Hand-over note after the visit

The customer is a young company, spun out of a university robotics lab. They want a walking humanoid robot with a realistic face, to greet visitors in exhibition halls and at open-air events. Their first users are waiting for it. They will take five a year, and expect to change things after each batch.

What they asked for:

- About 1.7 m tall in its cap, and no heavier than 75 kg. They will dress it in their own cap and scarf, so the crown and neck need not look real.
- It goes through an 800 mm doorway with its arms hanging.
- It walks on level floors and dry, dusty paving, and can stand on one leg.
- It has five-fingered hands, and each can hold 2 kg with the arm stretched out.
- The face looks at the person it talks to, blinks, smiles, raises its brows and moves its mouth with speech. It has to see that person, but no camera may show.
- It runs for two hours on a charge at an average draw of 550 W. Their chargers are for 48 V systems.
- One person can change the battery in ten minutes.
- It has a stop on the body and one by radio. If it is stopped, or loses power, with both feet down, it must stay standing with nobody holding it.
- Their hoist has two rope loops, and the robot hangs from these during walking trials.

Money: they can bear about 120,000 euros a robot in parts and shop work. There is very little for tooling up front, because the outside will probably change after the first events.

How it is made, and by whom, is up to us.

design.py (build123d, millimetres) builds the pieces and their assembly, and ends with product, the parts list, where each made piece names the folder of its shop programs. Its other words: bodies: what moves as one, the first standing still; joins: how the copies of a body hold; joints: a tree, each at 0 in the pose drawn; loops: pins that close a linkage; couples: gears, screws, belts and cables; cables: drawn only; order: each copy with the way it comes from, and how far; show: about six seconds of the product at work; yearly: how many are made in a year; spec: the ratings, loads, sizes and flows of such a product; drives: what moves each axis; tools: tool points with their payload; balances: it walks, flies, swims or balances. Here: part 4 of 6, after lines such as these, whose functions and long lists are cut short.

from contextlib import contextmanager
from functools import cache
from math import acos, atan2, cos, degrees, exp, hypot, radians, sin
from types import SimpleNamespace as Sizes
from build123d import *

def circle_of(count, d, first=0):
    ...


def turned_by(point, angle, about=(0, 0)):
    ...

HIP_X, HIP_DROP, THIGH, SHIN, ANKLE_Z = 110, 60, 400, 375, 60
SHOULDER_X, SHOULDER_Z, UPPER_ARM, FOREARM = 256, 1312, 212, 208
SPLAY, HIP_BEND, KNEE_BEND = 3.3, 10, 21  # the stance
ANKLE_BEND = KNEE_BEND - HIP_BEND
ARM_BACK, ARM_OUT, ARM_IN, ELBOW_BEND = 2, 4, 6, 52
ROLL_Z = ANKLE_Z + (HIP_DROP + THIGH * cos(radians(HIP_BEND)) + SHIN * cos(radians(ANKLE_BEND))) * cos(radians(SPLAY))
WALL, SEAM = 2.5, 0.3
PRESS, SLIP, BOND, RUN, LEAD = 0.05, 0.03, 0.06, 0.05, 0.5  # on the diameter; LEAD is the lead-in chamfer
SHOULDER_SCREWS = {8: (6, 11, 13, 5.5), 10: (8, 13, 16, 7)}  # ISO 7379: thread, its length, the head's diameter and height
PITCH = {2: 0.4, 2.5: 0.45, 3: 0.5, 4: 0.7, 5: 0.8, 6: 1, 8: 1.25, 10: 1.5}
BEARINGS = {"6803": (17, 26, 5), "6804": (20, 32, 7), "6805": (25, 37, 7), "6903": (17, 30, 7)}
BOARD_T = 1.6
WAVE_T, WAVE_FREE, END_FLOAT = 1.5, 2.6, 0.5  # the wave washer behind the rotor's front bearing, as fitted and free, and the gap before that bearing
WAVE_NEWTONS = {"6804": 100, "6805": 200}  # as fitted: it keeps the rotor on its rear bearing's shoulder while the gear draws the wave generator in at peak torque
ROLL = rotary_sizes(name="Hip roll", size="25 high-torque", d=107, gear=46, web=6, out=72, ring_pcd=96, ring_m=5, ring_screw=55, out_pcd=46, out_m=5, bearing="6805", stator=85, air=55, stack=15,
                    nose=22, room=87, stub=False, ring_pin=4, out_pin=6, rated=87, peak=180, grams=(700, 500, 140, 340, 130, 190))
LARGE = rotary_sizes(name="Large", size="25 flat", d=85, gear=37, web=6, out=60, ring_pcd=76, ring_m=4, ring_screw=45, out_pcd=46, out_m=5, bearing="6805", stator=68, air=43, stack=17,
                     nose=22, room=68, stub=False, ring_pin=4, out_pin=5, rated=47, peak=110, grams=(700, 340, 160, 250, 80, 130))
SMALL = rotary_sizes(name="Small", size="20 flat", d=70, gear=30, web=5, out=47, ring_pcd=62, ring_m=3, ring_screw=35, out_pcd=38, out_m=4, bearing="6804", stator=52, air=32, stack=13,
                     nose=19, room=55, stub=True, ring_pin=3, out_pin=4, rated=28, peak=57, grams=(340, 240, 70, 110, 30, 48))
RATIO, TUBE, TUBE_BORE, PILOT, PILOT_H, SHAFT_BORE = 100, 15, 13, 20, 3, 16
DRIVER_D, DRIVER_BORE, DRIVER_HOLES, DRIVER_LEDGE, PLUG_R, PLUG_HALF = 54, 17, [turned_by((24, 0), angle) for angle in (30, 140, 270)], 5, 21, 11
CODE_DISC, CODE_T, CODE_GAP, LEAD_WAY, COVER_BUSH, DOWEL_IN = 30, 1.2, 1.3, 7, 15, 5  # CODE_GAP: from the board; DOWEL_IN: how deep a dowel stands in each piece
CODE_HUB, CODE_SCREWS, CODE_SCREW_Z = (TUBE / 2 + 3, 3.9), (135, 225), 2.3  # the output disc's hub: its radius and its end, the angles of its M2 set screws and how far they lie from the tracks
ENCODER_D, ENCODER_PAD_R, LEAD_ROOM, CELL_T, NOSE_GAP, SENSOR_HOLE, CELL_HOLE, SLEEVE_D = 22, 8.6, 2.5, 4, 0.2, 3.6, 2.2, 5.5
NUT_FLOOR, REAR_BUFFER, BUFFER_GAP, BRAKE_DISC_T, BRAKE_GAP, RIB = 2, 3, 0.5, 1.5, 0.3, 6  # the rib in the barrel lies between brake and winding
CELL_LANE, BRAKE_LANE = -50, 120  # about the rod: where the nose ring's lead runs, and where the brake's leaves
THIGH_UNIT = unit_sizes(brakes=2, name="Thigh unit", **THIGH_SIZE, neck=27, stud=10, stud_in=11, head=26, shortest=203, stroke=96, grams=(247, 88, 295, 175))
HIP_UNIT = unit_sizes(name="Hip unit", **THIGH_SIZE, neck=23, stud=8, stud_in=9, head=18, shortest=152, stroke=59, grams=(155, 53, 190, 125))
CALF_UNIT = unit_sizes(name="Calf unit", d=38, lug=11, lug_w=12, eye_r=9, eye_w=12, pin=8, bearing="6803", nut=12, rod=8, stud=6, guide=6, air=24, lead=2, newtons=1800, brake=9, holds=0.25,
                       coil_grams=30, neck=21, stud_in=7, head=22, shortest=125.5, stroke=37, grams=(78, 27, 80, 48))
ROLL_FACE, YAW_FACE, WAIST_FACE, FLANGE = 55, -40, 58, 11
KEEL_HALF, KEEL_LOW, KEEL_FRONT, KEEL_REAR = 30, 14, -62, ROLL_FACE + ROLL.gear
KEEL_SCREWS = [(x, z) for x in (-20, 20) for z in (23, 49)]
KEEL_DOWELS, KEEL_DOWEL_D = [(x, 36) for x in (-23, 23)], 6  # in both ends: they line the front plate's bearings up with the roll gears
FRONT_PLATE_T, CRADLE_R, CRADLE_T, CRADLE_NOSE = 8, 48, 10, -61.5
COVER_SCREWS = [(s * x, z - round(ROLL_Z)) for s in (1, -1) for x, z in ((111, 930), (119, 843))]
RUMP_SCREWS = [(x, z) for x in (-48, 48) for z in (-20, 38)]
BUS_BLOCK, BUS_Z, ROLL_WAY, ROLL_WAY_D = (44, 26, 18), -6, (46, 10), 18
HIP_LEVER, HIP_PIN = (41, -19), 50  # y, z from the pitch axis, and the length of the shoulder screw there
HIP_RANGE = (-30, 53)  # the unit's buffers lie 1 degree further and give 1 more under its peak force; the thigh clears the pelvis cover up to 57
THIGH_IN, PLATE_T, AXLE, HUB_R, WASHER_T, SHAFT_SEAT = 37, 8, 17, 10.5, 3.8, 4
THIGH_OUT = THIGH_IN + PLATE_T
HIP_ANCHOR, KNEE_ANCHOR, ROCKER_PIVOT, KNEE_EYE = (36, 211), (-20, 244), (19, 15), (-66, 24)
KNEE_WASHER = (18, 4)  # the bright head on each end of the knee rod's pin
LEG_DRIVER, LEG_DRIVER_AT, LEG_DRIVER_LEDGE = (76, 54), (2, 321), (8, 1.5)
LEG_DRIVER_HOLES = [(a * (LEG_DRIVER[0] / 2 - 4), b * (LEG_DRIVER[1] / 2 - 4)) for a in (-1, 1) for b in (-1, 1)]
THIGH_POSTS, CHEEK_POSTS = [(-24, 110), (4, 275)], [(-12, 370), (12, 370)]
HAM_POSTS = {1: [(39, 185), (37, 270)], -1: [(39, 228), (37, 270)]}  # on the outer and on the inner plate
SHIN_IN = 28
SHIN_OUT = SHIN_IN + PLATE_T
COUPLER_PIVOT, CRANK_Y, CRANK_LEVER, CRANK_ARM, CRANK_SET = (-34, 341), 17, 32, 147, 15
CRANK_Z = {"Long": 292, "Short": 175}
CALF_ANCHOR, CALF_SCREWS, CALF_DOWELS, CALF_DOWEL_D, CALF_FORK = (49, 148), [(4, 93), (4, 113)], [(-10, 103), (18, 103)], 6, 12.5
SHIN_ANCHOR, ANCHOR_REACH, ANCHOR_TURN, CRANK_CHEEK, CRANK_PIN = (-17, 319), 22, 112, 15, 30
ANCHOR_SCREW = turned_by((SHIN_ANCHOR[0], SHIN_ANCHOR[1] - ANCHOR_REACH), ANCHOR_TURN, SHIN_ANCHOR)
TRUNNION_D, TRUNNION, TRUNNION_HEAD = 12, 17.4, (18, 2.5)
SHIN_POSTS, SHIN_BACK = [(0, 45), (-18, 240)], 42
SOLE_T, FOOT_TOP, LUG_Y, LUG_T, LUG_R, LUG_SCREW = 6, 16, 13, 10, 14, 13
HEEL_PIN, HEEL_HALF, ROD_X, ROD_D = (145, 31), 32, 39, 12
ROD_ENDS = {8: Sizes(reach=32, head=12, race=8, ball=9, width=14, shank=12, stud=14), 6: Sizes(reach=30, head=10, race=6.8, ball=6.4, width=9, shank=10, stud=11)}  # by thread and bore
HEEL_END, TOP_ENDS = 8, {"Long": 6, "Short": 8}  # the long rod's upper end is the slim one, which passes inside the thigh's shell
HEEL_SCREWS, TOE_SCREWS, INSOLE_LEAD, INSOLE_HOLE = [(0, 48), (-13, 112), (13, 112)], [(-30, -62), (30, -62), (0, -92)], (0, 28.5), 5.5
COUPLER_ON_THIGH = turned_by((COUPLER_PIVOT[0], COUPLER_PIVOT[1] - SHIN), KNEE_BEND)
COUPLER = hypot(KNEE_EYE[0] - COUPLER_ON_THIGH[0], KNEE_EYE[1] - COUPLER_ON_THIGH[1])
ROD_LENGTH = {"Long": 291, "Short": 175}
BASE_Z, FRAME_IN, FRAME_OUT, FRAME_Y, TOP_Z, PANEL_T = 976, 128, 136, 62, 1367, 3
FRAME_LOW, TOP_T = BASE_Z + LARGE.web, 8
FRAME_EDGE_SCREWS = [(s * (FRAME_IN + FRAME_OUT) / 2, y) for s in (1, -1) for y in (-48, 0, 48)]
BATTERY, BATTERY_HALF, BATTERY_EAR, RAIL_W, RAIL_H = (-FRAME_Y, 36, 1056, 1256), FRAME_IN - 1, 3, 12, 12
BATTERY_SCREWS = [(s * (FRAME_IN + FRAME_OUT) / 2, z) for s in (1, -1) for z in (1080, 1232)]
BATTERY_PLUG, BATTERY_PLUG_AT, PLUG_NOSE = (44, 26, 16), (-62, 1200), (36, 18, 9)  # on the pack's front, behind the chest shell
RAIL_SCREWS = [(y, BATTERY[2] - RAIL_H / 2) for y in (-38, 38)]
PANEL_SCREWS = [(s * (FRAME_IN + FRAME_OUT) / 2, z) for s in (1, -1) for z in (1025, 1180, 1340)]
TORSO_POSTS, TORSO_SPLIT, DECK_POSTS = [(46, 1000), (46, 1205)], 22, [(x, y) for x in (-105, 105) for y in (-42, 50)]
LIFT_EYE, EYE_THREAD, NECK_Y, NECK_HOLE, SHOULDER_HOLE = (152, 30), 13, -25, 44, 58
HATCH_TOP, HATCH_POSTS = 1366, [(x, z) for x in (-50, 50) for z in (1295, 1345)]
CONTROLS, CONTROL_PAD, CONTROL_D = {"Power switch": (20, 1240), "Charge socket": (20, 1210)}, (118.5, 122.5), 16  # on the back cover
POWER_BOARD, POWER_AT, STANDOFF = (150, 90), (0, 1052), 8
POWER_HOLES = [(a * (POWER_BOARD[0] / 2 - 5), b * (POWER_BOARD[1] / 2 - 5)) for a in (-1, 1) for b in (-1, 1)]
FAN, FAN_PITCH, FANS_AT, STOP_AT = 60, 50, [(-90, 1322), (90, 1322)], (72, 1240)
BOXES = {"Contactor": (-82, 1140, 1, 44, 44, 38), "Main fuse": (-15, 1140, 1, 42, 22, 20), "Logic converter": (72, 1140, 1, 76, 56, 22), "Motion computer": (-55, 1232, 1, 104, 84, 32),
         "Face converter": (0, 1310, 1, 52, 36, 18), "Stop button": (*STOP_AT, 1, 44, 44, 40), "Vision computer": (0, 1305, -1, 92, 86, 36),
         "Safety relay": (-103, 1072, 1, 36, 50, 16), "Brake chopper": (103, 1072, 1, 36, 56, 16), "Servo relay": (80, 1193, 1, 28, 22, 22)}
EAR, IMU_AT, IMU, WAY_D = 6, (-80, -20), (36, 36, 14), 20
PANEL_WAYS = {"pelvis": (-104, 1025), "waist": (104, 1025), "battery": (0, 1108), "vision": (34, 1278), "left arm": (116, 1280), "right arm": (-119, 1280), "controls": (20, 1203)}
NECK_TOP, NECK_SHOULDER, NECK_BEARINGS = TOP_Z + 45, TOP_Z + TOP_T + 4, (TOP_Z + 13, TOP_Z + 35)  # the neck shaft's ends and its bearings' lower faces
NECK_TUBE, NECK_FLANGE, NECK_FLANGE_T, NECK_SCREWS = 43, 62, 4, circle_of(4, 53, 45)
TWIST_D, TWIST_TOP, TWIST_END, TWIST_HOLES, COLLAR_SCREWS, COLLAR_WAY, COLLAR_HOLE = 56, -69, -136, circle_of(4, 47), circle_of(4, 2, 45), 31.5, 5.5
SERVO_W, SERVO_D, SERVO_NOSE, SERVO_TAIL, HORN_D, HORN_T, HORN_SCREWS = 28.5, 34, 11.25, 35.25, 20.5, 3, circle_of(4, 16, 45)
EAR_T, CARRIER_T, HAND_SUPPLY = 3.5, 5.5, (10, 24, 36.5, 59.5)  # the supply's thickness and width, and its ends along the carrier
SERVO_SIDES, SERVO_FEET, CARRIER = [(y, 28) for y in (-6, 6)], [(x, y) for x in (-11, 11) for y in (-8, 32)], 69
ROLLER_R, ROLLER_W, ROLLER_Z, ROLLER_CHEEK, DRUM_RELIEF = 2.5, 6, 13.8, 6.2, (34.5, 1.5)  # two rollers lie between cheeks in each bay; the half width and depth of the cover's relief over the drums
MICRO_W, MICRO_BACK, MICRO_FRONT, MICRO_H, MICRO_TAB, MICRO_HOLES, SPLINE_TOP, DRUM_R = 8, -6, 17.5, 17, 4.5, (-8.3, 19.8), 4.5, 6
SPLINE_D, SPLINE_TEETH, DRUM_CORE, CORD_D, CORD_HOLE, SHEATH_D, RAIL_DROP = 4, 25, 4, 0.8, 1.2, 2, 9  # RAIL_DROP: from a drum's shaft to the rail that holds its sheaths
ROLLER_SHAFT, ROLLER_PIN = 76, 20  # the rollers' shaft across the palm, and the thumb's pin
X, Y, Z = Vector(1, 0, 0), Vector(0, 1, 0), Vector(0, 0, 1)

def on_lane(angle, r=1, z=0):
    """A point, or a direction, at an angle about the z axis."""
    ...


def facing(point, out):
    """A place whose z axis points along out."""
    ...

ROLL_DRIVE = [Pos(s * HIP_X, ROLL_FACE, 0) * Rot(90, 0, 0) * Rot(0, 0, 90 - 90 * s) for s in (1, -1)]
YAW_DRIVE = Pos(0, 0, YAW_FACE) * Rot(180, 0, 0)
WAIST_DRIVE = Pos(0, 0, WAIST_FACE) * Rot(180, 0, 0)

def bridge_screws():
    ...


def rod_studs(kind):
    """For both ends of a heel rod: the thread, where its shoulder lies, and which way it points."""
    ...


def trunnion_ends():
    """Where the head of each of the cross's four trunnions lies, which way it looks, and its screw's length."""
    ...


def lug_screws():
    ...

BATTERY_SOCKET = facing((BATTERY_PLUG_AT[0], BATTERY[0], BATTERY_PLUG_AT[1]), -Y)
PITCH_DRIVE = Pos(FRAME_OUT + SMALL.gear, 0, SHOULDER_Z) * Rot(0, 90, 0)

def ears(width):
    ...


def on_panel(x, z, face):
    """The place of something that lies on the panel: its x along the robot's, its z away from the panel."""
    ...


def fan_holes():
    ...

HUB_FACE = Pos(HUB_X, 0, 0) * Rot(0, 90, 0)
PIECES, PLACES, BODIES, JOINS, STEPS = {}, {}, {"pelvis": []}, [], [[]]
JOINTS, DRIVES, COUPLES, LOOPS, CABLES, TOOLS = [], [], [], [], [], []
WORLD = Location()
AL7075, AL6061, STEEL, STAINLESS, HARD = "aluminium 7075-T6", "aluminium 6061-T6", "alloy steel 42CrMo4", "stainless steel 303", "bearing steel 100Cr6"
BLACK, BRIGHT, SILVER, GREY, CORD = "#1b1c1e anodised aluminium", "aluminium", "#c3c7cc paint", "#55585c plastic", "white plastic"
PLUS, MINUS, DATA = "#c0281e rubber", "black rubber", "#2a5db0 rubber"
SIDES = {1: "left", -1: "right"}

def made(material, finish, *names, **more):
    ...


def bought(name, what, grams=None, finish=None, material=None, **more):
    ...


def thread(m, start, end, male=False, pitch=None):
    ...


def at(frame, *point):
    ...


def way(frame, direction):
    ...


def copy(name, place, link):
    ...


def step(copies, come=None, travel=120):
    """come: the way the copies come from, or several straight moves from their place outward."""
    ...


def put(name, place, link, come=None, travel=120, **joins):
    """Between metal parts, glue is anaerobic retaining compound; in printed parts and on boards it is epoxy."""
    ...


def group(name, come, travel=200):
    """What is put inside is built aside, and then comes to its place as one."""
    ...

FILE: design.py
def screws(kind, m, length, frame, points, out, link):
    """Every thread in metal goes in with medium-strength locking compound. From M4 the screws are class 10.9 steel, and so are the gears' M3; the rest are stainless."""
    name = f"{kind} {'' if kind == 'Tapping screw' else 'M'}{m}x{length}"
    bought(name, {"Cap screw": "ISO4762", "Countersunk screw": "ISO10642", "Tapping screw": "TAPPING"}[kind] + " " + name.split()[-1], finish="zinc steel" if m >= 4 or length > 30 else "stainless steel")
    step([copy(name, frame * facing(p, out), link) for p in points], way(frame, out), length + 50)


def pin(d, length, frame, middle, out, link, **joins):
    bought(f"Pin {d}x{length}", f"ISO2338 {d}x{length}", finish="steel")
    return put(f"Pin {d}x{length}", frame * facing(Vector(middle) - out * length / 2, out), link, way(frame, out), length + 100, **joins)


def dowels(d, frame, points, out, link, host):
    """Hardened dowels, pressed half into the face of the host that out points away from."""
    name = f"Dowel {d}x{2 * DOWEL_IN}"
    bought(name, f"hardened dowel pin ISO 8734 {d} m6 x {2 * DOWEL_IN}", None, "steel", HARD)
    step(pins := [copy(name, frame * facing(Vector(p) - out * DOWEL_IN, out), link) for p in points], way(frame, out), 20)
    JOINS.extend([new, host, "press"] for new in pins)


def pivot_screw(d, length, frame, point, out, link):
    m, threaded, *_ = SHOULDER_SCREWS[d]
    name = f"Shoulder screw {d}x{length}"
    bought(name, f"shoulder screw ISO 7379 {d} f9 x {length}, M{m}, class 12.9", None, "blackened steel", STEEL, threads=[thread(m, (0, 0, -length), (0, 0, -length - threaded), True)])
    put(name, frame * facing(point, out), link, way(frame, out), length + 40)


def bushed(d, length, frame, middle, out, link, host):
    bought(f"Bush {d}x{length}", f"plain bush {d}x{d + 2}x{length}, PTFE-lined bronze", finish="bronze", material="phosphor bronze")
    return put(f"Bush {d}x{length}", frame * facing(Vector(middle) - out * length / 2, out), link, way(frame, out), 80, press=host)


def lined(hole, length, frame, mouth, out, link, host):
    """A sleeve in a hole that leads pass through, so that they don't chafe on the metal."""
    bought(f"Lead sleeve {hole}x{length}", f"thin-walled polyamide sleeve {hole} mm, cut to {length} mm", None, "black plastic", "PA6")
    put(f"Lead sleeve {hole}x{length}", frame * facing(mouth, out), link, way(frame, out), length + 15, glue=host)


def bearing(number, place, outer, inner, host, come, kind="Bearing", how="press"):
    """Both rings go into their seat together; gives the inner ring, which its shaft is pressed into."""
    what = f"BEARING {number}" if kind == "Bearing" else "{} {}x{}x{}".format(kind.lower().replace("bearing", "ball bearing"), *BEARINGS[number])
    for half in ("outer", "inner"):
        bought(f"{kind} {number} {half}", what, finish="steel", material=None if kind == "Bearing" else HARD)
    rings = [copy(f"{kind} {number} outer", place, outer), copy(f"{kind} {number} inner", place, inner)]
    step(rings, come)
    JOINS.append([rings[0], host, how])
    return rings[1]


def hinge(name, on, moves, frame, point, axis, span=None, **more):
    JOINTS.append({"name": name, "type": "hinge", "on": on, "moves": moves, "at": at(frame, *point), "axis": way(frame, axis), **({"range": list(span)} if span else {}), **more})


def drive(joint, by, rated, peak, speed, brake=False, **more):
    DRIVES.append({"joint": joint, "by": list(by), "rated": rated, "peak": peak, "speed": speed, "brake": brake, **more})


def loop(first, second, frame, point, axis, **more):
    LOOPS.append({"between": [first, second], "at": at(frame, *point), "axis": way(frame, axis), **more})


def cable(d, *legs, finish="black rubber"):
    """A leg is (link, frame, point, point, ...); the cable runs smoothly through them all."""
    links, points = zip(*[(link, Vector(at(frame, *p))) for link, frame, *stretch in legs for p in stretch])
    chords = [(b - a).normalized() for a, b in zip(points, points[1:])]
    ways = [way(WORLD, (a + b).normalized()) for a, b in zip(chords[:1] + chords, chords + chords[-1:])]
    CABLES.append({"d": d, "finish": finish, "through": [[link, list(p), along] for link, p, along in zip(links, points, ways)]})


def loom(spread, route, *cores):
    """Cores (d, finish, legs before, legs after) that run side by side along one route, on a circle whose diameter is spread."""
    links, points = zip(*[(link, Vector(at(frame, *p))) for link, frame, *stretch in route for p in stretch])
    across, frames = Vector(1, 1, 1), []
    for before, here, after in zip(points[:1] + points, points, points[1:] + points[-1:]):
        along = (after - before).normalized()
        across = (across - along * across.dot(along)).normalized()
        frames.append(Plane(here, x_dir=across, z_dir=along).location)
    for (d, finish, start, end), (u, v) in zip(cores, circle_of(len(cores), spread)):
        cable(d, *start, *[(link, frame, (u, v, 0)) for link, frame in zip(links, frames)], *end, finish=finish)


def twin(d, *route):
    """A red and a black core side by side. Other leads have their cores in one sheath."""
    loom(d + 0.1, route, (d, PLUS, [], []), (d, MINUS, [], []))


def tie(link, frame, u, v, w, h):
    """A cable tie: an oval of half-widths w and h about (u, v) in the frame's xy plane."""
    cable(1, (link, frame, *[(u + w * x, v + h * y, 0) for x, y in circle_of(8, 2) + [(1, 0)]]), finish="black plastic")


def back(*legs):
    return [(link, frame, *stretch[::-1]) for link, frame, *stretch in legs[::-1]]


def placed(name, shape):
    return [place * shape for place in PLACES[name]]


COVERS, MOTORS = {}, {}
made("FR4", "green plastic", "Joint driver", "Encoder board")
bought("Cover bush", f"cable bush for a {COVER_BUSH} mm hole", None, "black plastic", "PA6")
bought("Output code disc", f"magnetic nonius code disc {CODE_DISC}x{TUBE}, 32 and 31 pole pairs, on a steel hub with two M2 threads", 7, "black plastic",
       threads=[thread(2, on_lane(angle, CODE_HUB[0], -CODE_SCREW_Z), on_lane(angle, TUBE / 2, -CODE_SCREW_Z)) for angle in CODE_SCREWS])
bought("Set screw M2x3", "ISO4026 M2x3", finish="stainless steel")
for g in (ROLL, LARGE, SMALL):
    gear, motor = f"strain wave reducer size {g.size}, {RATIO}:1, with crossed-roller bearing and lip seal", f"frameless motor {g.stator}x{g.stack}, 48 V, {g.peak / 70:.1f} N m peak"
    brake = f"spring-applied brake {g.stator - 4} mm, 48 V 4 W, {g.peak / 100:.1f} N m"
    made(AL6061, BLACK, *[f"{g.name} {n}" for n in ("motor housing", "end shield", "motor cover")])
    made(AL7075, BRIGHT, f"{g.name} wire tube")
    made(STEEL, "blackened steel", f"{g.name} rotor shaft")
    bought(f"{g.name} gear ring", gear, g.grams[0], "steel", STEEL)
    bought(f"{g.name} gear output", gear, g.grams[1], "steel", STEEL, threads=[thread(g.out_m, (*p, 0), (*p, -12)) for p in g.out_holes])
    bought(f"{g.name} wave generator", gear, g.grams[2], "steel", STEEL)
    bought(f"{g.name} stator", motor, g.grams[3], "copper", "electrical steel M270-35A")
    bought(f"{g.name} rotor", motor, g.grams[4], "steel", "mild steel S235")
    bought(f"{g.name} brake coil", brake, g.grams[5] - 15, "zinc steel", "mild steel S235")
    bought(f"{g.name} brake disc", brake, 15, "blackened steel", "mild steel S235")
    bought(f"Wave washer {g.bearing}", f"nested wave spring washer for a {BEARINGS[g.bearing][0]} mm shaft, free height {WAVE_FREE}, {WAVE_NEWTONS[g.bearing]} N at {WAVE_T}", 0.6, "blackened steel", "spring steel")
    bought(f"{g.name} rotor code disc", f"magnetic nonius code disc {CODE_DISC}x{SHAFT_BORE}, 32 and 31 pole pairs, on a steel carrier for a {BEARINGS[g.bearing][0]} shaft", 6, "black plastic")
for u in (THIGH_UNIT, HIP_UNIT, CALF_UNIT):
    rollers, motor = f"inverted planetary roller screw {u.rod}x{u.lead}, stroke {u.stroke}, {u.newtons} N", f"frameless motor {u.stator}x{u.winding[1] - u.winding[0]:.0f}, 48 V, {u.newtons * u.lead / 5000:.1f} N m peak"
    brake, (low, high) = f"spring-applied brake {u.stator} mm, 48 V 4 W, {u.holds} N m", u.barrel
    made(AL7075, BLACK, f"{u.name} barrel", threads=[thread(u.thread, (0, 0, a), (0, 0, b), pitch=1) for a, b in ((low, low + 9), (high, high - 9))])
    made(AL7075, BRIGHT, f"{u.name} rod eye")
    bought(f"{u.name} winding", motor, u.grams[0], "copper", "electrical steel M270-35A")
    bought(f"{u.name} magnet sleeve", motor, u.grams[1], "steel", "mild steel S235")
    bought(f"{u.name} roller nut", rollers, u.grams[2], "steel", HARD)
    bought(f"{u.name} roller screw", rollers, u.grams[3], "chrome", HARD, threads=[thread(u.stud, (0, 0, -u.neck), (0, 0, u.stud_in - u.neck), True)])
    if u is not HIP_UNIT:  # the rest of the hip's unit is the thigh unit's
        made(AL7075, BLACK, f"{u.name} tail", threads=[thread(u.thread, (0, 0, low + 2), (0, 0, low + 8), True, 1)])
        made(AL7075, BLACK, f"{u.name} nose", threads=[thread(u.thread, (0, 0, high - 2), (0, 0, high - 8), True, 1)])
        bought(f"{u.name} brake coil", brake, u.coil_grams, "zinc steel", "mild steel S235")
        bought(f"{u.name} brake disc", brake, None, "blackened steel", "mild steel S235")
        bought(f"{u.name} force ring", f"ring load cell {BEARINGS[u.bearing][1]}x4, {2 * u.newtons} N", None, "stainless steel", "stainless steel 304")
        bought(f"{u.name} buffer", f"polyurethane buffer ring {BEARINGS[u.bearing][1] - 8}x{u.rod + 0.5}x4.5 with a steel face, 90 Shore A", None, "#d9a21a rubber", "TPU")
        bought(f"{u.name} rear buffer", f"polyurethane buffer pad {u.rod + 2}x{REAR_BUFFER} with a steel face, 90 Shore A", None, "#d9a21a rubber", "TPU")
        bought(f"{u.name} wiper", f"rod wiper {u.rod}x{u.rod + 6}x3", 1, "black rubber", "rubber NBR")


def rotary(name, g, place, web, case, output, span, speed=180, case_moves=False, out=None, clear=160, clock=0):
    """Builds one rotary joint onto the web that lies there already, and lists its axis and drive.
    out: the output's place, if it is turned in the stance; clock: how far the motor, and with it the sockets, is turned on its six screws."""
    up, down, spin, motor = way(place, Z), way(place, -Z), name + " rotor", place * Rot(0, 0, clock)
    part = lambda piece, link, come=None, travel=120, **joins: put(f"{g.name} {piece}", motor, link, come, travel, **joins)
    with group(name + " motor", down, clear):
        housing = part("motor housing", case)
        bearing(g.bearing, motor * Pos(0, 0, g.front + WAVE_T), case, spin, housing, down)
        coils = part("stator", case, down, glue=housing)
        with group(name + " shaft", down):
            shaft = part("rotor shaft", spin)
            magnets = part("rotor", spin, up, glue=shaft)
            part("brake disc", spin, down, glue=shaft)
            put(f"Wave washer {g.bearing}", motor * Pos(0, 0, g.front), spin, up)
        generator = part("wave generator", spin, up, press=shaft)  # while the shaft's tail still stands free on the anvil, so that no bearing takes the force
        with group(name + " shield", down):
            shield = part("end shield", case)
            lined(LEAD_WAY, 3, motor, (g.lead_r, 0, g.back), -Z, case, shield)
            part("brake coil", case, up, glue=shield)
            rear = bearing(g.bearing, motor * Pos(0, 0, g.back + 1), case, spin, shield, up)
        part("rotor code disc", spin, down, glue=shaft)
        put("Joint driver", motor * Pos(0, 0, g.board) * Rot(180, 0, 0), case, down)
        screws("Cap screw", 2, 6, motor, [(*p, g.board - BOARD_T) for p in DRIVER_HOLES], -Z, case)
    dowels(g.ring_pin, place, [(*p, -g.gear) for p in g.ring_dowels], Z, case, web)
    step(gear := [copy(f"{g.name} gear ring", place, case), copy(f"{g.name} gear output", out or place, output)], up, clear)
    JOINS.append([rear, shaft, "press"])
    screws("Cap screw", g.ring_m, g.ring_screw, place, [(*p, g.ring_seat) for p in g.ring_holes], Z, case)
    dowels(g.out_pin, out or place, [(*p, 0) for p in g.out_dowels], Z, output, gear[1])
    part("wire tube", output, up, clear, press=gear[1])
    put("Output code disc", tracks := motor * Pos(0, 0, g.board - BOARD_T - CODE_GAP), output, down)
    for angle in CODE_SCREWS:
        put("Set screw M2x3", tracks * facing(on_lane(angle, CODE_HUB[0], -CODE_SCREW_Z), on_lane(angle)), output, way(tracks, on_lane(angle)), 12)
    with group(name + " cover", down, 120):
        COVERS[name], MOTORS[name] = part("motor cover", case), (case, motor, g)
        if g.stub:
            lined(TUBE_BORE, 7.5, motor, (0, 0, g.end - 5.5), -Z, case, COVERS[name])
        else:
            put("Cover bush", motor * facing((0, 0, g.end), -Z), case, down, 15, press=COVERS[name])
    screws("Countersunk screw", 3, 25, motor, [(*p, g.end) for p in g.cover_holes], -Z, case)
    hinge(name, *((output, case) if case_moves else (case, output)), place, (0, 0, 0), Z, span)
    hinge(spin, case, spin, place, (0, 0, 0), Z)
    COUPLES.append({"follows": spin, "drive": name, "ratio": RATIO if case_moves else -RATIO, "between": [generator, gear[1]], "unit": True})
    drive(name, (coils, magnets), g.rated, g.peak, speed, brake=True)


def bolt_output(g, place, thick, length, link):
    screws("Countersunk screw", g.out_m, length, place, [(*p, thick) for p in g.out_holes], Z, link)


def linear(name, u, frame, anchor, eye, host, driven, come):
    """Builds one linear unit that reaches from an anchor on its host to an eye on the driven link, both (y, z) in the frame.
    Both bearings slide in their seats, each bonded face to face to its force ring, so all of the rod's force passes through the two rings.
    Its brake's springs hold the nut whenever the coil has no current."""
    length = hypot(eye[0] - anchor[0], eye[1] - anchor[1])
    place = frame * Pos(0, *anchor) * Rot(degrees(atan2(anchor[0] - eye[0], eye[1] - anchor[1])), 0, 0)
    out, up, down = place * Pos(0, 0, length), way(place, Z), way(place, -Z)
    case, spin, rod, width = name + " barrel", name + " nut", name + " rod", BEARINGS[u.bearing][2]
    nose_at = place * Pos(0, 0, u.front - (THIGH_UNIT if u is HIP_UNIT else u).front)
    piece = lambda what: f"{u.name} {what}" if f"{u.name} {what}" in PIECES else f"{THIGH_UNIT.name} {what}"
    part = lambda what, link, come=None, travel=220, where=place, **joins: put(piece(what), where, link, come, travel, **joins)
    sleeve = lambda hole, length, angle, z, host: lined(hole, length, place, on_lane(angle, u.d / 2 - 0.15, z), on_lane(angle), case, host)
    with group(name, come):
        with group(name + " nose", None):
            cap = part("nose", case, where=nose_at)
            bushed(u.rod, u.guide, place, (0, 0, u.tip - 3 - u.guide / 2), Z, case, cap)
            part("wiper", case, up, where=nose_at, press=cap)
            sleeve(CELL_HOLE, 5.5, CELL_LANE, u.front + CELL_T / 2, cap)
            part("buffer", case, down, where=nose_at, glue=cap)
            cell = part("force ring", case, down, where=place * Pos(0, 0, u.cells[1]), glue=cap)
            front = bearing(u.bearing, place * Pos(0, 0, u.front - width), case, spin, cell, down, "Four-point bearing", "glue")
        with group(name + " screw", down, 260):
            nut = part("roller nut", spin)
            part("rear buffer", spin, up, glue=nut)
            rollers = [nut, part("roller screw", rod, up, where=out)]
            magnets = part("magnet sleeve", spin, down, glue=nut)
        with group(name + " stator", down):
            tube = part("barrel", case)
            sleeve(SLEEVE_D, 3, 90, u.motor_lead, tube)
            coils = part("winding", case, up, glue=tube)
        if u.brakes == 2:  # the second brake is the first one turned over, and goes in before it
            second = place * Pos(0, 0, 2 * u.brake_lead) * Rot(180, 0, 0)
            part("brake disc", spin, down, where=second, glue=nut)
            part("brake coil", case, down, where=second, glue=tube)
        part("brake coil", case, down, glue=tube)
        sleeve(CELL_HOLE, 3, BRAKE_LANE, u.brake_lead, tube)
        part("brake disc", spin, down, glue=nut)
        with group(name + " tail", down):
            cap = part("tail", case)
            bushed(u.pin, u.lug_w, place, (0, 0, 0), X, case, cap)
            sleeve(SENSOR_HOLE, (u.d - ENCODER_D) // 2 - 1, 90, u.sensor_lead, cap)
            sleeve(CELL_HOLE, (u.d - ENCODER_D) / 2 + 0.5, CELL_LANE, u.cell_lead, cap)
            put("Encoder board", place * Pos(0, 0, u.ledge), case, up, glue=cap)
            cell = part("force ring", case, up, where=place * Pos(0, 0, u.cells[0]), glue=cap)
            rear = bearing(u.bearing, place * Pos(0, 0, u.rear), case, spin, cell, up, "Four-point bearing", "glue")
        end = part("rod eye", rod, up, where=out)
        bushed(u.pin, u.lug_w, out, (0, 0, 0), X, rod, end)
    JOINS.extend([[rear, nut, "press"], [front, nut, "press"]])
    hinge(name + " swing", host, case, place, (0, 0, 0), X)
    JOINTS.append({"name": name, "type": "slide", "on": case, "moves": rod, "at": at(out, 0, 0, 0), "axis": up, "range": [round(u.shortest - length, 1), round(u.shortest + u.stroke - length, 1)]})
    hinge(spin, case, spin, place, (0, 0, 0), Z)
    COUPLES.append({"follows": spin, "drive": name, "ratio": -360 / u.lead, "between": rollers, "unit": True})
    loop(rod, driven, out, (0, 0, 0), X)
    return (coils, magnets), place


PELVIS = Pos(0, 0, ROLL_Z)
made(AL7075, BLACK, "Pelvis keel", "Pelvis rear plate", "Pelvis front plate", "Hip cradle", "Hip yoke", "Thigh bridge", "Hip bridge", "Knee coupler", "Calf bridge", "Anchor bridge",
     *[f"{side} {n}" for side in ("Left", "Right") for n in ("thigh plate", "inner thigh plate", "knee rocker", "long crank", "short crank")])
made(AL7075, BRIGHT, "Left shin plate", "Right shin plate", "Ankle cross", "Foot plate", "Ankle lug", "Heel block", "Knee spacer")
made(STEEL, "blackened steel", "Leg axle", "Axle washer", "Cradle pivot", "Crank shaft", "Coupler shaft", "Rocker shaft")
for name, u, inner in (("Thigh anchor pin", THIGH_UNIT, THIGH_IN), ("Shin anchor pin", CALF_UNIT, SHIN_IN)):
    bought(name, f"hardened and ground shaft {u.pin} f7, cut to {2 * (inner + SHAFT_SEAT - 0.2):.1f} mm", None, "steel", HARD)
made(STAINLESS, "stainless steel", "Ankle trunnion")
bought("Knee washer", "solid countersunk washer for M5, {} x {}".format(*KNEE_WASHER), None, "stainless steel", STAINLESS)
bought("Nut M6", "ISO4032 M6", finish="zinc steel")
for kind in ROD_LENGTH:
    made(STAINLESS, "stainless steel", f"{kind} heel rod", threads=[thread(m, (0, 0, z + out * ROD_ENDS[m].stud), (0, 0, z + out * 2 * PITCH[m]), True) for m, z, out in rod_studs(kind)])
made("PA12", SILVER, "Pelvis cover", "Rump cover", "Shin shell", "Toe cap", *[f"{side} {n}" for side in ("Left", "Right") for n in ("thigh shell", "thigh back", "outer hip cheek", "inner hip cheek")])
made("rubber", "black rubber", "Sole")
made("FR4", "green plastic", "Leg driver")
bought("Force insole", "force-sensing insole, four cells, 1 mm", 30, "black plastic", "PET")
ROD_END_NAMES = {8: "Rod end", 6: "Slim rod end"}
for m, what, grams in ((8, "wide-angle rod end M8, bore 8", (32, 12)), (6, "rod end ISO 12240-4 series K, M6, bore 6", (21, 5))):
    bought(ROD_END_NAMES[m], what, grams[0], "blackened steel", STEEL, threads=[thread(m, (0, 0, ROD_ENDS[m].reach), (0, 0, ROD_ENDS[m].reach - ROD_ENDS[m].stud - 2))])
    bought(ROD_END_NAMES[m] + " ball", what, grams[1], "chrome", HARD)
bought("Bus block", "distribution block 48 V 60 A with screw terminals and two CAN buses, fused at 30 A for each leg, 20 A for each hip roll and 15 A for each hip yaw", 45, "black plastic")
LEGS = {}


def leg_frames(side):
    f = Sizes(cradle=PELVIS * Pos(side * HIP_X, 0, 0) * Rot(0, -side * SPLAY, 0))
    f.yoke = f.cradle * Pos(0, 0, -HIP_DROP)
    f.thigh = f.yoke * Rot(-HIP_BEND, 0, 0) * Pos(0, 0, -THIGH)
    f.shin = f.thigh * Rot(KNEE_BEND, 0, 0) * Pos(0, 0, -SHIN)
    f.cross = f.shin * Rot(-ANKLE_BEND, 0, 0)
    f.foot = f.cross * Rot(0, side * SPLAY, 0) * Pos(0, 0, -ANKLE_Z)
    return f


def hand_of(side):
    return SIDES[side].capitalize()


def build_pelvis():
    plate = put("Pelvis rear plate", PELVIS, "pelvis")
    for side in SIDES:
        lined(ROLL_WAY_D, ROLL.web, PELVIS, (side * ROLL_WAY[0], KEEL_REAR + ROLL.web, ROLL_WAY[1]), Y, "pelvis", plate)
    put("Bus block", place := PELVIS * facing((0, KEEL_REAR, BUS_Z), -Y), "pelvis", way(WORLD, -Y))
    screws("Cap screw", 3, 8, place, [(*p, 3) for p in ears(BUS_BLOCK[0])], Z, "pelvis")
    for side, place in zip((1, -1), ROLL_DRIVE):
        s, f = SIDES[side], LEGS.setdefault(side, leg_frames(side))
        span = (-20 - SPLAY, 30 - SPLAY) if side > 0 else (SPLAY - 30, SPLAY + 20)
        rotary(f"{s} hip roll", ROLL, PELVIS * place, plate, "pelvis", f"{s} cradle", span, out=PELVIS * place * Rot(0, 0, side * SPLAY))
        f.cradle_copy = put("Hip cradle", f.cradle, f"{s} cradle", way(WORLD, -Y))
        bolt_output(ROLL, PELVIS * place * Rot(0, 0, side * SPLAY), FLANGE, 20, f"{s} cradle")
        f.pivot = put("Cradle pivot", f.cradle * facing((0, CRADLE_NOSE + 0.5, 0), -Y), f"{s} cradle", way(WORLD, -Y), press=f.cradle_copy)
        rotary(f"{s} hip yaw", LARGE, f.cradle * YAW_DRIVE * Rot(0, 0, 90 - 90 * side), f.cradle_copy, f"{s} cradle", f"{s} yoke", (-30, 30), 230)
        put("Hip yoke", f.yoke, f"{s} yoke", way(f.yoke, -Z))
        bolt_output(LARGE, f.cradle * YAW_DRIVE, FLANGE, 20, f"{s} yoke")
    with group("pelvis keel", way(WORLD, -Y), 220):
        keel = put("Pelvis keel", PELVIS, "pelvis")
        for y, out in ((KEEL_FRONT, -Y), (KEEL_REAR, Y)):
            dowels(KEEL_DOWEL_D, PELVIS, [(x, y, z) for x, z in KEEL_DOWELS], out, "pelvis", keel)
    with group("pelvis front", way(WORLD, -Y)):
        plate = put("Pelvis front plate", PELVIS, "pelvis")
        for side, f in LEGS.items():
            JOINS.append([bearing("6903", PELVIS * facing((side * HIP_X, KEEL_FRONT, 0), -Y), "pelvis", f"{SIDES[side]} cradle", plate, way(WORLD, Y)), f.pivot, "press"])
    screws("Countersunk screw", 6, 20, PELVIS, [(x, KEEL_FRONT - FRONT_PLATE_T, z) for x, z in KEEL_SCREWS], -Y, "pelvis")
    screws("Cap screw", 6, 18, PELVIS, [(x, KEEL_REAR + ROLL.web, z) for x, z in KEEL_SCREWS], Y, "pelvis")  # last, when both cradles swing freely


def crank_tilt(f, kind, x, side):
    """The angle at which a crank lies when its rod reaches the heel."""
    heel = Vector(at(f.foot, x, *HEEL_PIN))
    low, high = -30, 15
    for _ in range(40):
        tilt = (low + high) / 2
        tip = Vector(at(f.shin * Pos(0, CRANK_Y, CRANK_Z[kind]) * Rot(tilt - CRANK_SET, 0, 0), x, CRANK_ARM, 0))
        low, high = (tilt, high) if (tip - heel).length < ROD_LENGTH[kind] else (low, tilt)
    return tilt, tip, heel


def build_shin(side):
    """Shin, ankle and foot, laid out on the inner plate and closed with the outer one."""
    s, f = SIDES[side], LEGS[side]
    shin, cross, foot, out = f"{s} shin", f"{s} ankle cross", f"{s} foot", X * side
    outward, plates, motors = way(f.shin, out), [], []

    def plate(hand):
        with group(f"{s} shin plate {hand}", way(f.shin, X * hand)):
            plates.append(put(f"{hand_of(hand)} shin plate", f.shin, shin))
            bushed(12, PLATE_T, f.shin, (hand * (SHIN_IN + PLATE_T / 2), 0, 0), X * -hand, shin, plates[-1])

    def plate_screws(hand):
        screws("Countersunk screw", 5, 16, f.shin, [(hand * SHIN_OUT, *p) for _, p in shafts], X * hand, shin)
        screws("Countersunk screw", 5, 20, f.shin, [(hand * SHIN_OUT, *p) for p in CALF_SCREWS + [ANCHOR_SCREW]], X * hand, shin)

    def crank_and_unit(kind, x, anchor):
        link, (tilt, tip, heel) = f"{s} {kind.lower()} crank", crank_tilt(f, kind, x, side)
        place = f.shin * Pos(0, CRANK_Y, CRANK_Z[kind]) * Rot(tilt, 0, 0)
        lever, thin = CRANK_LEVER * (1 if kind == "Long" else -1), X * (-1 if x > 0 else 1)
        with group(link, outward):
            arm = put(f"{hand_of(side)} {kind.lower()} crank", place, link)
            for hand in (1, -1):
                bushed(12, 10, place, (hand * (SHIN_IN - 5.3), 0, 0), X * hand, link, arm)
        hinge(link, shin, link, place, (0, 0, 0), X)
        rods[kind] = (link, place, x, tip, heel)
        eye = turned_by((CRANK_Y + lever, CRANK_Z[kind]), tilt, (CRANK_Y, CRANK_Z[kind]))
        by, unit = linear(f"{s} {kind.lower()} calf unit", CALF_UNIT, f.shin, anchor, eye, shin, link, way(f.shin, Y * (1 if lever > 0 else -1)))
        motors.append(by)
        setattr(f, kind.lower() + "_unit", unit)
        pivot_screw(CALF_UNIT.pin, CRANK_PIN, place, Y * lever + thin * CRANK_CHEEK, thin, link)

    shafts, rods = [("Coupler shaft", COUPLER_PIVOT)] + [("Crank shaft", (CRANK_Y, z)) for z in CRANK_Z.values()], {}
    plate(-side)
    with group(f"{s} calf bridge", outward):
        bridge = put("Calf bridge", f.shin, shin)
        for hand in (1, -1):
            dowels(CALF_DOWEL_D, f.shin, [(hand * SHIN_IN, *p) for p in CALF_DOWELS], X * hand, shin, bridge)
    for name, p in shafts:
        put(name, f.shin * facing((0, *p), X), shin, outward)
    crank_and_unit("Long", -side * ROD_X, CALF_ANCHOR)
    pivot_screw(CALF_UNIT.pin, round(2 * CALF_FORK), f.shin, (side * CALF_FORK, *CALF_ANCHOR), out, shin)
    put("Nut M6", f.shin * facing((-side * CALF_FORK, *CALF_ANCHOR), -out), shin, way(f.shin, -out), 30)
    with group(f"{s} front calf drive", outward):
        put("Anchor bridge", f.shin * Pos(0, *SHIN_ANCHOR) * Rot(ANCHOR_TURN, 0, 0), shin)
        crank_and_unit("Short", side * ROD_X, SHIN_ANCHOR)
        put("Shin anchor pin", f.shin * facing((0, *SHIN_ANCHOR), X), shin, outward)
    plate_screws(-side)
    with group(f"{s} knee coupler", outward):
        (py, pz), (qy, qz) = KNEE_EYE, COUPLER_ON_THIGH
        f.coupler = f.thigh * Pos(0, py, pz) * Rot(degrees(atan2(qy - py, pz - qz)), 0, 0)
        coupler = put("Knee coupler", f.coupler, f"{s} knee coupler")
        for hand in (1, -1):
            for z in (0, -COUPLER):
                bushed(THIGH_UNIT.pin, 12, f.coupler, (hand * (SHIN_IN - 6.3), 0, z), X * hand, f"{s} knee coupler", coupler)
    put("Knee spacer", f.shin * facing((0, 0, SHIN), X), shin, outward, glue=plates[0])
    plate(side)
    plate_screws(side)

    def trunnions(ends):
        for head, outside, length in ends:
            put("Ankle trunnion", f.cross * facing(head, outside), cross, way(f.cross, outside), 40)
            screws("Countersunk screw", 5, length, f.cross, [head + outside * TRUNNION_HEAD[1]], outside, cross)

    with group(f"{s} foot", way(f.shin, -Z)):
        put("Ankle cross", f.cross, cross)
        for hand in (1, -1):
            with group(f"{s} ankle lug {hand}", way(f.foot, Y * hand)):
                lug = put("Ankle lug", place := f.foot * Pos(0, hand * (LUG_Y + LUG_T / 2), ANKLE_Z), foot)
                bushed(TRUNNION_D, LUG_T, place, (0, 0, 0), -Y, foot, lug)
        trunnions(trunnion_ends()[2:])
        base = put("Foot plate", f.foot, foot, way(f.foot, -Z))
        lined(INSOLE_HOLE, FOOT_TOP - SOLE_T, f.foot, (*INSOLE_LEAD, SOLE_T), -Z, foot, base)
        put("Heel block", f.foot, foot, way(f.foot, Z))
        screws("Countersunk screw", 5, 20, f.foot, [(*p, SOLE_T) for p in lug_screws() + HEEL_SCREWS], -Z, foot)
        put("Toe cap", f.foot, foot, way(f.foot, -Y), 200)
        screws("Tapping screw", 2.9, 13, f.foot, [(*p, SOLE_T + 4) for p in TOE_SCREWS], -Z, foot)
        put("Sole", f.foot, foot, way(f.foot, -Z), glue=put("Force insole", f.foot, foot, way(f.foot, -Z), glue=base))
    trunnions(trunnion_ends()[:2])
    for kind, (link, place, x, tip, heel) in rods.items():
        rod, hand, along = f"{s} {kind.lower()} heel rod", 1 if x > 0 else -1, (tip - heel).normalized()
        across = Vector(way(f.cross, X))
        low = Plane(heel, x_dir=across - along * across.dot(along), z_dir=along).location
        top, m = place * Rot(-CRANK_SET, 0, 0) * Pos(x, CRANK_ARM, 0), TOP_ENDS[kind]
        with group(rod, way(f.shin, X * hand)):
            put(f"{kind} heel rod", low, rod)
            step([copy("Rod end", low, rod), copy("Rod end ball", f.foot * facing((x, *HEEL_PIN), X), foot)], list(-along))
            step([copy(ROD_END_NAMES[m], low * Pos(0, 0, ROD_LENGTH[kind]) * Rot(180, 0, 0), rod), copy(ROD_END_NAMES[m] + " ball", top * facing((0, 0, 0), X), link)], list(along))
        screws("Cap screw", HEEL_END, 25, f.foot, [(x + hand * ROD_ENDS[HEEL_END].width / 2, *HEEL_PIN)], X * hand, foot)
        screws("Cap screw", m, 25 if m == HEEL_END else 16, top, [(hand * ROD_ENDS[m].width / 2, 0, 0)], X * hand, link)
        JOINTS.append({"name": rod, "type": "ball", "on": foot, "moves": rod, "at": at(low, 0, 0, 0), "axis": way(low, Z),
                       "range": {"tilt": [-28, 28], "lean": [-60, 60], "turn": [-20, 20]}})
        loop(rod, link, top, (0, 0, 0), X, type="ball")
    hinge(f"{s} ankle pitch", shin, cross, f.cross, (0, 0, 0), -X, (-30 - ANKLE_BEND, 35 - ANKLE_BEND))
    hinge(f"{s} ankle roll", cross, foot, f.cross, (0, 0, 0), Y * side, (-20 - SPLAY, 20 - SPLAY))
    # Both units work both axes: together they pitch the foot, against each other they roll it; each axis names one of them
    drive(f"{s} ankle pitch", motors[0], 40, 90, 300, brake=True, **{"with": f"{s} ankle roll"})
    drive(f"{s} ankle roll", motors[1], 12, 28, 300, brake=True, **{"with": f"{s} ankle pitch"})


def build_leg(side):
    """The leg is built and tried on the bench; one axle and one shoulder screw then hang it on its yoke."""
    s, f = SIDES[side], LEGS[side]
    thigh, rocker, yoke, out = f"{s} thigh", f"{s} knee rocker", f"{s} yoke", X * side
    outward, ring_face = way(f.thigh, out), THIGH_IN + BEARINGS["6903"][2]

    def plate(hand):
        with group(f"{s} thigh plate {hand}", outward):
            host = put(f"{hand_of(side)} {'' if hand == side else 'inner '}thigh plate", f.thigh, thigh)
            for z, link in ((THIGH, yoke), (0, f"{s} shin")):
                bearing("6903", f.thigh * facing((hand * THIGH_IN, 0, z), X * hand), thigh, link, host, way(f.thigh, X * -hand), "Full-complement bearing")
            put("Leg driver", board := f.thigh * facing((hand * THIGH_OUT, *LEG_DRIVER_AT), X * hand), thigh, way(f.thigh, X * hand))
            screws("Cap screw", 3, 8, board, [(*p, BOARD_T) for p in LEG_DRIVER_HOLES], Z, thigh)

    def plate_screws(hand):
        screws("Countersunk screw", 5, 20, f.thigh, [(hand * THIGH_OUT, *p) for p in bridge_screws()], X * hand, thigh)
        screws("Countersunk screw", 5, 16, f.thigh, [(hand * THIGH_OUT, *ROCKER_PIVOT)], X * hand, thigh)

    def rocker_link(hand):
        with group(f"{rocker} {hand}", outward):
            link = put(f"{hand_of(hand)} knee rocker", f.thigh, rocker)
            bushed(THIGH_UNIT.pin, PLATE_T, f.thigh, (hand * (SHIN_IN + PLATE_T / 2), *ROCKER_PIVOT), X * -hand, rocker, link)

    def axle(link, frame, come):
        """It comes from the inner side with that side's washer on it."""
        def cap(hand):
            put("Axle washer", frame * facing((hand * ring_face, 0, 0), X * hand), link, way(frame, X * hand), 20)
            screws("Countersunk screw", 6, 16, frame, [(hand * (ring_face + WASHER_T), 0, 0)], X * hand, link)

        with group(link + " axle", come):
            put("Leg axle", frame * facing((0, 0, 0), X), link)
            cap(-side)
        cap(side)

    with group(f"{s} leg", way(f.thigh, -Z), 150):
        plate(-side)
        for name, anchor, turn in (("Hip bridge", HIP_ANCHOR, -90), ("Thigh bridge", KNEE_ANCHOR, 180)):
            put(name, f.thigh * Pos(0, *anchor) * Rot(turn, 0, 0), thigh, outward)
        put("Rocker shaft", f.thigh * facing((0, *ROCKER_PIVOT), X), thigh, outward)
        plate_screws(-side)
        hip_eye = turned_by((HIP_LEVER[0], HIP_LEVER[1] + THIGH), HIP_BEND, (0, THIGH))
        hip_motor, f.hip_unit = linear(f"{s} hip unit", HIP_UNIT, f.thigh, HIP_ANCHOR, hip_eye, thigh, yoke, way(f.thigh, Y))
        rocker_link(-side)
        with group(f"{s} lower leg", way(f.thigh, -Z)):
            build_shin(side)
        knee_motor, f.knee_unit = linear(f"{s} knee unit", THIGH_UNIT, f.thigh, KNEE_ANCHOR, KNEE_EYE, thigh, rocker, way(f.thigh, -Y))
        for anchor in (HIP_ANCHOR, KNEE_ANCHOR):
            put("Thigh anchor pin", f.thigh * facing((0, *anchor), X), thigh, outward)
        put("Coupler shaft", f.thigh * facing((0, *KNEE_EYE), X), rocker, outward)
        rocker_link(side)
        for hand in (1, -1):
            put("Knee washer", f.thigh * facing((hand * SHIN_OUT, *KNEE_EYE), X * hand), rocker, way(f.thigh, X * hand), 20)
            screws("Countersunk screw", 5, 20, f.thigh, [(hand * (SHIN_OUT + KNEE_WASHER[1]), *KNEE_EYE)], X * hand, rocker)
        plate(side)
        plate_screws(side)
        axle(f"{s} shin", f.shin * Pos(0, 0, SHIN), way(f.thigh, -out))
    axle(yoke, f.yoke, [way(f.yoke, out * -2 * (ring_face + 2)), way(WORLD, Z * -30), way(WORLD, Y * -250)])
    pivot_screw(THIGH_UNIT.pin, HIP_PIN, f.yoke, (THIGH_IN - 1 - SHOULDER_SCREWS[THIGH_UNIT.pin][3], *HIP_LEVER), X, yoke)
    hinge(f"{s} hip pitch", yoke, thigh, f.yoke, (0, 0, 0), -X, [a - HIP_BEND for a in HIP_RANGE])
    hinge(f"{s} knee", thigh, f"{s} shin", f.thigh, (0, 0, 0), X, (-KNEE_BEND, 110 - KNEE_BEND))
    hinge(rocker, thigh, rocker, f.thigh, (0, *ROCKER_PIVOT), X)
    hinge(f"{s} knee coupler", f"{s} shin", f"{s} knee coupler", f.shin, (0, *COUPLER_PIVOT), X)
    loop(f"{s} knee coupler", rocker, f.thigh, (0, *KNEE_EYE), X)
    drive(f"{s} hip pitch", hip_motor, 65, 150, 300, brake=True)
    drive(f"{s} knee", knee_motor, 70, 160, 300, brake=True)


def dress_leg(side):
    s, f = SIDES[side], LEGS[side]

    def fasten(frame, x, points, link, hands=(1, -1)):
        for hand in hands:
            screws("Cap screw", 3, 8, frame, [(hand * (x + WALL), *p) for p in points], X * hand, link)

    put("Shin shell", f.shin, f"{s} shin", way(f.shin, -Y), 200)
    fasten(f.shin, SHIN_OUT, SHIN_POSTS, f"{s} shin")
    for kind, hand in (("outer", side), ("inner", -side)):
        put(f"{hand_of(side)} {kind} hip cheek", f.thigh, f"{s} thigh", way(f.thigh, X * hand) if hand == side else [way(f.thigh, X * hand * 7), way(f.thigh, Z * -30), way(f.thigh, X * hand * 8 + Z * -50), way(WORLD, Y * -250)])
        fasten(f.thigh, THIGH_OUT, CHEEK_POSTS, f"{s} thigh", [hand])
    put(f"{hand_of(side)} thigh shell", f.thigh, f"{s} thigh", way(f.thigh, -Y), 200)
    put(f"{hand_of(side)} thigh back", f.thigh, f"{s} thigh", way(f.thigh, Y), 200)
    for outer, points in HAM_POSTS.items():
        fasten(f.thigh, THIGH_OUT, THIGH_POSTS + points, f"{s} thigh", [side * outer])


def dress_pelvis():
    put("Pelvis cover", PELVIS, "pelvis", way(WORLD, -Y))
    screws("Cap screw", 3, 8, PELVIS, [(x, KEEL_FRONT - FRONT_PLATE_T - WALL, z) for x, z in COVER_SCREWS], -Y, "pelvis")
    put("Rump cover", PELVIS, "pelvis", way(WORLD, Y))
    screws("Cap screw", 3, 8, PELVIS, [(x, KEEL_REAR + ROLL.web + WALL, z) for x, z in RUMP_SCREWS], Y, "pelvis")


TORSO = Pos(0, 0, ROLL_Z + WAIST_FACE + LARGE.gear - BASE_Z)
made(AL7075, BLACK, "Torso base", "Torso side", "Torso top", "Neck shaft")
made(AL6061, BLACK, "Battery rail", "Neck housing")
made("aluminium 5052-H32", BRIGHT, "Electronics panel")
made("PA12", SILVER, "Chest shell", "Back cover", "Shoulder deck", "Deck hatch")
made("FR4", "green plastic", "Power board")
bought("Battery", "lithium-ion battery pack 48 V 23 Ah (13S), 100 A peak, in a metal case with four ears; BMS with protection, thermistors, a 100 A fuse, on/off input and fused charge port", 7400, "#24408e plastic",
       threads=[thread(3, at(BATTERY_SOCKET, *p, 0), at(BATTERY_SOCKET, *p, -7)) for p in ears(BATTERY_PLUG[0])])
bought("Battery plug", "keyed, finger-safe battery plug 60 V 100 A, with four small contacts for the on/off input and the charge port", 45, "#d9731a plastic")
bought("Servo relay", "power relay 12 V 30 A, normally open, coil 12 V 1.5 W, in its socket", 40, "black plastic")
bought("Safety relay", "safety relay 12 V 2 W, stop category 1: two outputs open at once, one 3 s later, with inputs for stop button, radio stop, watchdog and reset", 60, "#d8b21c plastic")
bought("Brake chopper", "shunt regulator for a 48 V bus, on from 56 V, 25 A peak, with its resistor: 500 J a stop, 15 W on average", 110, "aluminium")
bought("Contactor", "DC contactor 48 V 100 A, coil 12 V 3 W, with precharge", 150, "black plastic")
bought("Main fuse", "fuse block 58 V, with a fuse of 80 A and one of 10 A", 35, "black plastic")
bought("Logic converter", "DC-DC converter 48 V to 12 V, 360 W, with fused outputs", 200, "aluminium")
bought("Face converter", "DC-DC converter 12 V to 6 V, 60 W", 70, "aluminium")

bought("Motion computer", "motion computer 12 V 25 W, six CAN-FD ports with 120 ohm terminators, a servo data port, radio stop and watchdog", 450, BLACK)
bought("Vision computer", "vision and speech computer 12 V 25 W", 420, BLACK)
bought("Stop button", "emergency stop switch in its box, 2 NC, 24 V 3 A, red mushroom head", 95, "#c0281e plastic")
bought("Inertial sensor", "inertial sensor, nine axes, 5 V 0.5 W", 30, "#d9731a paint")
bought("Fan", "fan 60x60x15, 12 V 2 W", 35, "black plastic", "PBT-GF30")
bought("Standoff", "hexagon spacer M3x8, male and female", None, "brass", "brass C360", threads=[thread(3, (0, 0, 0), (0, 0, -5), True), thread(3, (0, 0, STANDOFF), (0, 0, STANDOFF - 6))])
bought("Edge bush", f"snap bush for a {WAY_D} mm hole", None, "black plastic", "PA6")
for name, what in (("Power switch", "latching push button 16 mm, 60 V 1 A"), ("Charge socket", "panel socket GX16, two poles, 60 V 10 A")):
    bought(name, what, 15, "stainless steel", threads=[thread(CONTROL_D, (0, 0, 0), (0, 0, -10), True, 1)])
bought("Panel nut", "panel nut M16x1", None, "brass", "brass C360", threads=[thread(CONTROL_D, (0, 0, 0), (0, 0, 3), pitch=1)])
bought("Lifting eye", "eye bolt M8 with a long collar, 140 kg", None, "stainless steel", "stainless steel 304", threads=[thread(8, (0, 0, 0), (0, 0, -EYE_THREAD), True)])
bought("Scarf", "knitted scarf", 160, "#c8102e fabric", "fabric")
POWER = TORSO * on_panel(*POWER_AT, 1) * Pos(0, 0, STANDOFF)


def build_torso():
    with group("torso frame", way(WORLD, Z)):
        base = put("Torso base", TORSO, "torso")
        rotary("waist", LARGE, PELVIS * WAIST_DRIVE, base, "torso", "pelvis", (-45, 45), case_moves=True, clock=180)
        for side in SIDES:
            half, shoulder = TORSO * Rot(0, 0, 90 - 90 * side), ARMS[side]
            with group(f"{SIDES[side]} torso side", way(WORLD, Z)):
                web = put("Torso side", half, "torso")
                put("Battery rail", half, "torso", way(half, -X))
                screws("Countersunk screw", 5, 20, half, [(FRAME_OUT, *p) for p in RAIL_SCREWS], X, "torso")
                span = (-120 - ARM_BACK, 30 - ARM_BACK) if side > 0 else (ARM_BACK - 30, ARM_BACK + 120)
                rotary(f"{SIDES[side]} shoulder pitch", SMALL, half * PITCH_DRIVE, web, "torso", f"{SIDES[side]} shoulder", span, out=shoulder.pod * HUB_FACE)
        screws("Countersunk screw", 4, 16, TORSO, [(*p, BASE_Z) for p in FRAME_EDGE_SCREWS], -Z, "torso")
        put("Inertial sensor", imu := TORSO * Pos(*IMU_AT, FRAME_LOW), "torso", way(WORLD, -Y))
        screws("Cap screw", 3, 8, imu, [(*p, 3) for p in ears(IMU[0])], Z, "torso")
    bolt_output(LARGE, PELVIS * WAIST_DRIVE, FLANGE, 20, "pelvis")
    with group("electronics", way(WORLD, Y)):
        panel = put("Electronics panel", TORSO, "torso")
        for x, z in PANEL_WAYS.values():
            put("Edge bush", TORSO * on_panel(x, z, 1), "torso", way(WORLD, Y), press=panel)
        for name, (x, z, face, width, _, _) in BOXES.items():
            put(name, place := TORSO * on_panel(x, z, face), "torso", way(place, Z))
            screws("Cap screw", 3, 5 if name == "Face converter" else 6, place, [(*p, 3) for p in ears(width)], Z, "torso")  # the vision computer lies under that one
        for x, z in FANS_AT:
            put("Fan", place := TORSO * on_panel(x, z, 1), "torso", way(place, Z))
            screws("Cap screw", 3, 18, place, [(*p, 15) for p in fan_holes()], Z, "torso")
        step([copy("Standoff", POWER * Pos(*p, -STANDOFF), "torso") for p in POWER_HOLES], way(POWER, Z))
        put("Power board", POWER, "torso", way(POWER, Z))
        screws("Cap screw", 3, 6, POWER, [(*p, BOARD_T) for p in POWER_HOLES], Z, "torso")
    screws("Cap screw", 4, 12, TORSO, [(x, FRAME_Y + PANEL_T, z) for x, z in PANEL_SCREWS], Y, "torso")
    with group("torso top", way(WORLD, Z)):
        put("Torso top", TORSO, "torso")
        NECK.yaw_servo = servo(NECK.yaw, "torso", "neck column", way(WORLD, -Z), turned=45)
        screws("Cap screw", 2.5, 12, NECK.axis, [(*p, TOP_Z + TOP_T) for p in SERVO_FEET], Z, "torso")
        with group("neck bearings", way(WORLD, Z)):
            housing = put("Neck housing", NECK.axis, "torso")
            rings = [bearing("6805", NECK.axis * Pos(0, 0, z), "torso", "neck column", housing, way(WORLD, Z * up)) for z, up in zip(NECK_BEARINGS, (-1, 1))]
            put("Neck shaft", NECK.axis, "neck column", way(WORLD, Z), press=rings)
        screws("Cap screw", 2.5, 16, NECK.axis, [(*turned_by(p, 45), TOP_Z + HORN_T + 13.5) for p in HORN_SCREWS], Z, "neck column")
        screws("Cap screw", 4, 12, NECK.axis, [(*p, TOP_Z + TOP_T + NECK_FLANGE_T) for p in NECK_SCREWS], Z, "torso")
    screws("Countersunk screw", 4, 16, TORSO, [(*p, TOP_Z + TOP_T) for p in FRAME_EDGE_SCREWS], Z, "torso")
    put("Battery", TORSO, "torso", way(WORLD, -Y), 200)
    screws("Cap screw", 4, 12, TORSO, [(x, -FRAME_Y - BATTERY_EAR, z) for x, z in BATTERY_SCREWS], -Y, "torso")
    put("Battery plug", TORSO * BATTERY_SOCKET, "torso", way(WORLD, -Y), 30)
    screws("Cap screw", 3, 8, TORSO * BATTERY_SOCKET, [(*p, 3) for p in ears(BATTERY_PLUG[0])], Z, "torso")
    put("Chest shell", TORSO, "torso", way(WORLD, -Y), 300)
    with group("back", way(WORLD, Y)):
        put("Back cover", TORSO, "torso")
        for name, (x, z) in CONTROLS.items():
            put(name, TORSO * facing((x, CONTROL_PAD[1], z), Y), "torso", way(WORLD, Y))
            put("Panel nut", TORSO * facing((x, CONTROL_PAD[0], z), -Y), "torso", way(WORLD, -Y))
    for side in SIDES:
        screws("Cap screw", 3, 8, TORSO, [(side * (FRAME_OUT + WALL), k * y, z) for y, z in TORSO_POSTS for k in (1, -1)], X * side, "torso")
    NECK.deck = put("Shoulder deck", TORSO, "torso", way(WORLD, Z), 200)
    screws("Cap screw", 3, 8, TORSO, [(*p, TOP_Z + TOP_T + WALL) for p in DECK_POSTS], Z, "torso")
    put("Deck hatch", TORSO, "torso", way(WORLD, Y), 200)
    screws("Cap screw", 3, 6, TORSO, [(x, FRAME_Y + PANEL_T + 3, z) for x, z in HATCH_POSTS], Y, "torso")
    step([copy("Lifting eye", TORSO * Pos(side * LIFT_EYE[0], LIFT_EYE[1], TOP_Z + TOP_T), "torso") for side in SIDES], way(WORLD, Z))


made(AL7075, BLACK, "Shoulder hub", "Shoulder drive cheek", "Shoulder bearing cheek", "Arm block", "Elbow drive cheek", "Elbow bearing cheek")
made(AL7075, BRIGHT, "Tongue", "Servo carrier")
made(AL6061, BLACK, "Forearm collar")
made("PA12", SILVER, "Left pod half", "Right pod half", "Arm shell", "Forearm shell", "Left palm", "Right palm", "Hand back", "Finger bone", "Fingertip")
twist, geared, winder = "hollow geared servo actuator 56 mm, 48 V 60 W, 9 N m peak, with encoder and driver", "brushless bus servo 28.5x46.5x34 with steel gears, 12 V 36 W, 2 N m rated, 6 N m stall", "micro bus servo 23.5x8x17, 12 V 4 W, 0.5 N m stall"
bought("Twist actuator", twist, 400, BLACK, threads=[thread(3, (*p, TWIST_TOP), (*p, TWIST_TOP - 7)) for p in TWIST_HOLES])
bought("Twist output", twist, 55, "steel", threads=[thread(2.5, (*p, CARRIER - FOREARM), (*p, CARRIER - FOREARM + 6)) for p in HORN_SCREWS])
bought("Joint servo", geared, 88, "#9a9da1 paint", threads=[thread(2.5, (s * SERVO_W / 2, *p), (s * (SERVO_W / 2 - 5), *p)) for s in (1, -1) for p in SERVO_SIDES]
       + [thread(2.5, (x, SERVO_D / 2, z), (x, SERVO_D / 2 - 5, z)) for x, z in SERVO_FEET])
bought("Servo horn", geared, 8, "aluminium", threads=[thread(2.5, (x, s * (SERVO_D / 2 + HORN_T), z), (x, s * (SERVO_D / 2 + RUN), z)) for s in (1, -1) for x, z in HORN_SCREWS])
bought("Finger servo", winder, 11, "aluminium")
bought("Finger servo spline", winder, None, "steel", STEEL, threads=[thread(2, (0, 0, SPLINE_TOP), (0, 0, SPLINE_TOP - 6))])
bought("Cord drum", f"aluminium servo pulley {2 * DRUM_R} mm with a {SPLINE_TEETH}-tooth spline of {SPLINE_D} mm", None, "aluminium", AL6061)
bought("Hand supply", "potted DC-DC converter 48 V to 12 V, 60 W, with a terminated CAN adapter for bus servos", 18, "black plastic")
made("rubber", "#b9bcc0 rubber", "Grip pad")
bought("Knuckle shaft", "ground shaft 2x70", None, "stainless steel", "stainless steel 304")
bought("Roller shaft", f"hardened and ground shaft 2x{ROLLER_SHAFT}", None, "stainless steel", "stainless steel 420")
bought("Cord roller", f"oil-filled sintered bronze bush 2x{2 * ROLLER_R:.0f}x{ROLLER_W}", None, "bronze", "sintered bronze")


def arm_frames(side):
    middle = TORSO * Pos(side * SHOULDER_X, 0, SHOULDER_Z) * Rot(ARM_BACK, 0, 0)
    f = Sizes(middle=middle, pod=middle * Rot(0, 90 - 90 * side, 0), tongue=middle * Rot(0, -side * ARM_OUT, 0))
    f.arm = f.tongue * Rot(0, 0, -side * ARM_IN)
    f.outer = f.arm * Rot(0, 0, 90 - 90 * side)
    f.fore = f.arm * Pos(0, 0, -UPPER_ARM) * Rot(-ELBOW_BEND, 0, 0)
    f.elbow = f.fore * Rot(0, 0, 90 * side)
    f.hand = f.fore * Pos(0, 0, -FOREARM)
    return f


ARMS = {side: arm_frames(side) for side in SIDES}


def servo(place, case, output, come, turned=0):
    step(pair := [copy("Joint servo", place, case), copy("Servo horn", place * Rot(0, turned, 0), output)], come)
    return pair


def servo_screws(place, link):
    for s in (1, -1):
        screws("Cap screw", 2.5, 8, place, [(s * (SERVO_W / 2 + 4), *p) for p in SERVO_SIDES], X * s, link)


def horn_screws(place, link):
    for s in (1, -1):
        screws("Cap screw", 2.5, 6, place, [(x, s * (SERVO_D / 2 + HORN_T + EAR_T), z) for x, z in HORN_SCREWS], Y * s, link)


def wound(r, y, start, end):
    """Points of a cord on a pulley that stands on the y axis; the angles run from x toward z."""
    count = int(abs(end - start) // 40) + 1
    return [(x, y, z) for k in range(count + 1) for x, z in [turned_by((r, 0), start + (end - start) * k / count)]]
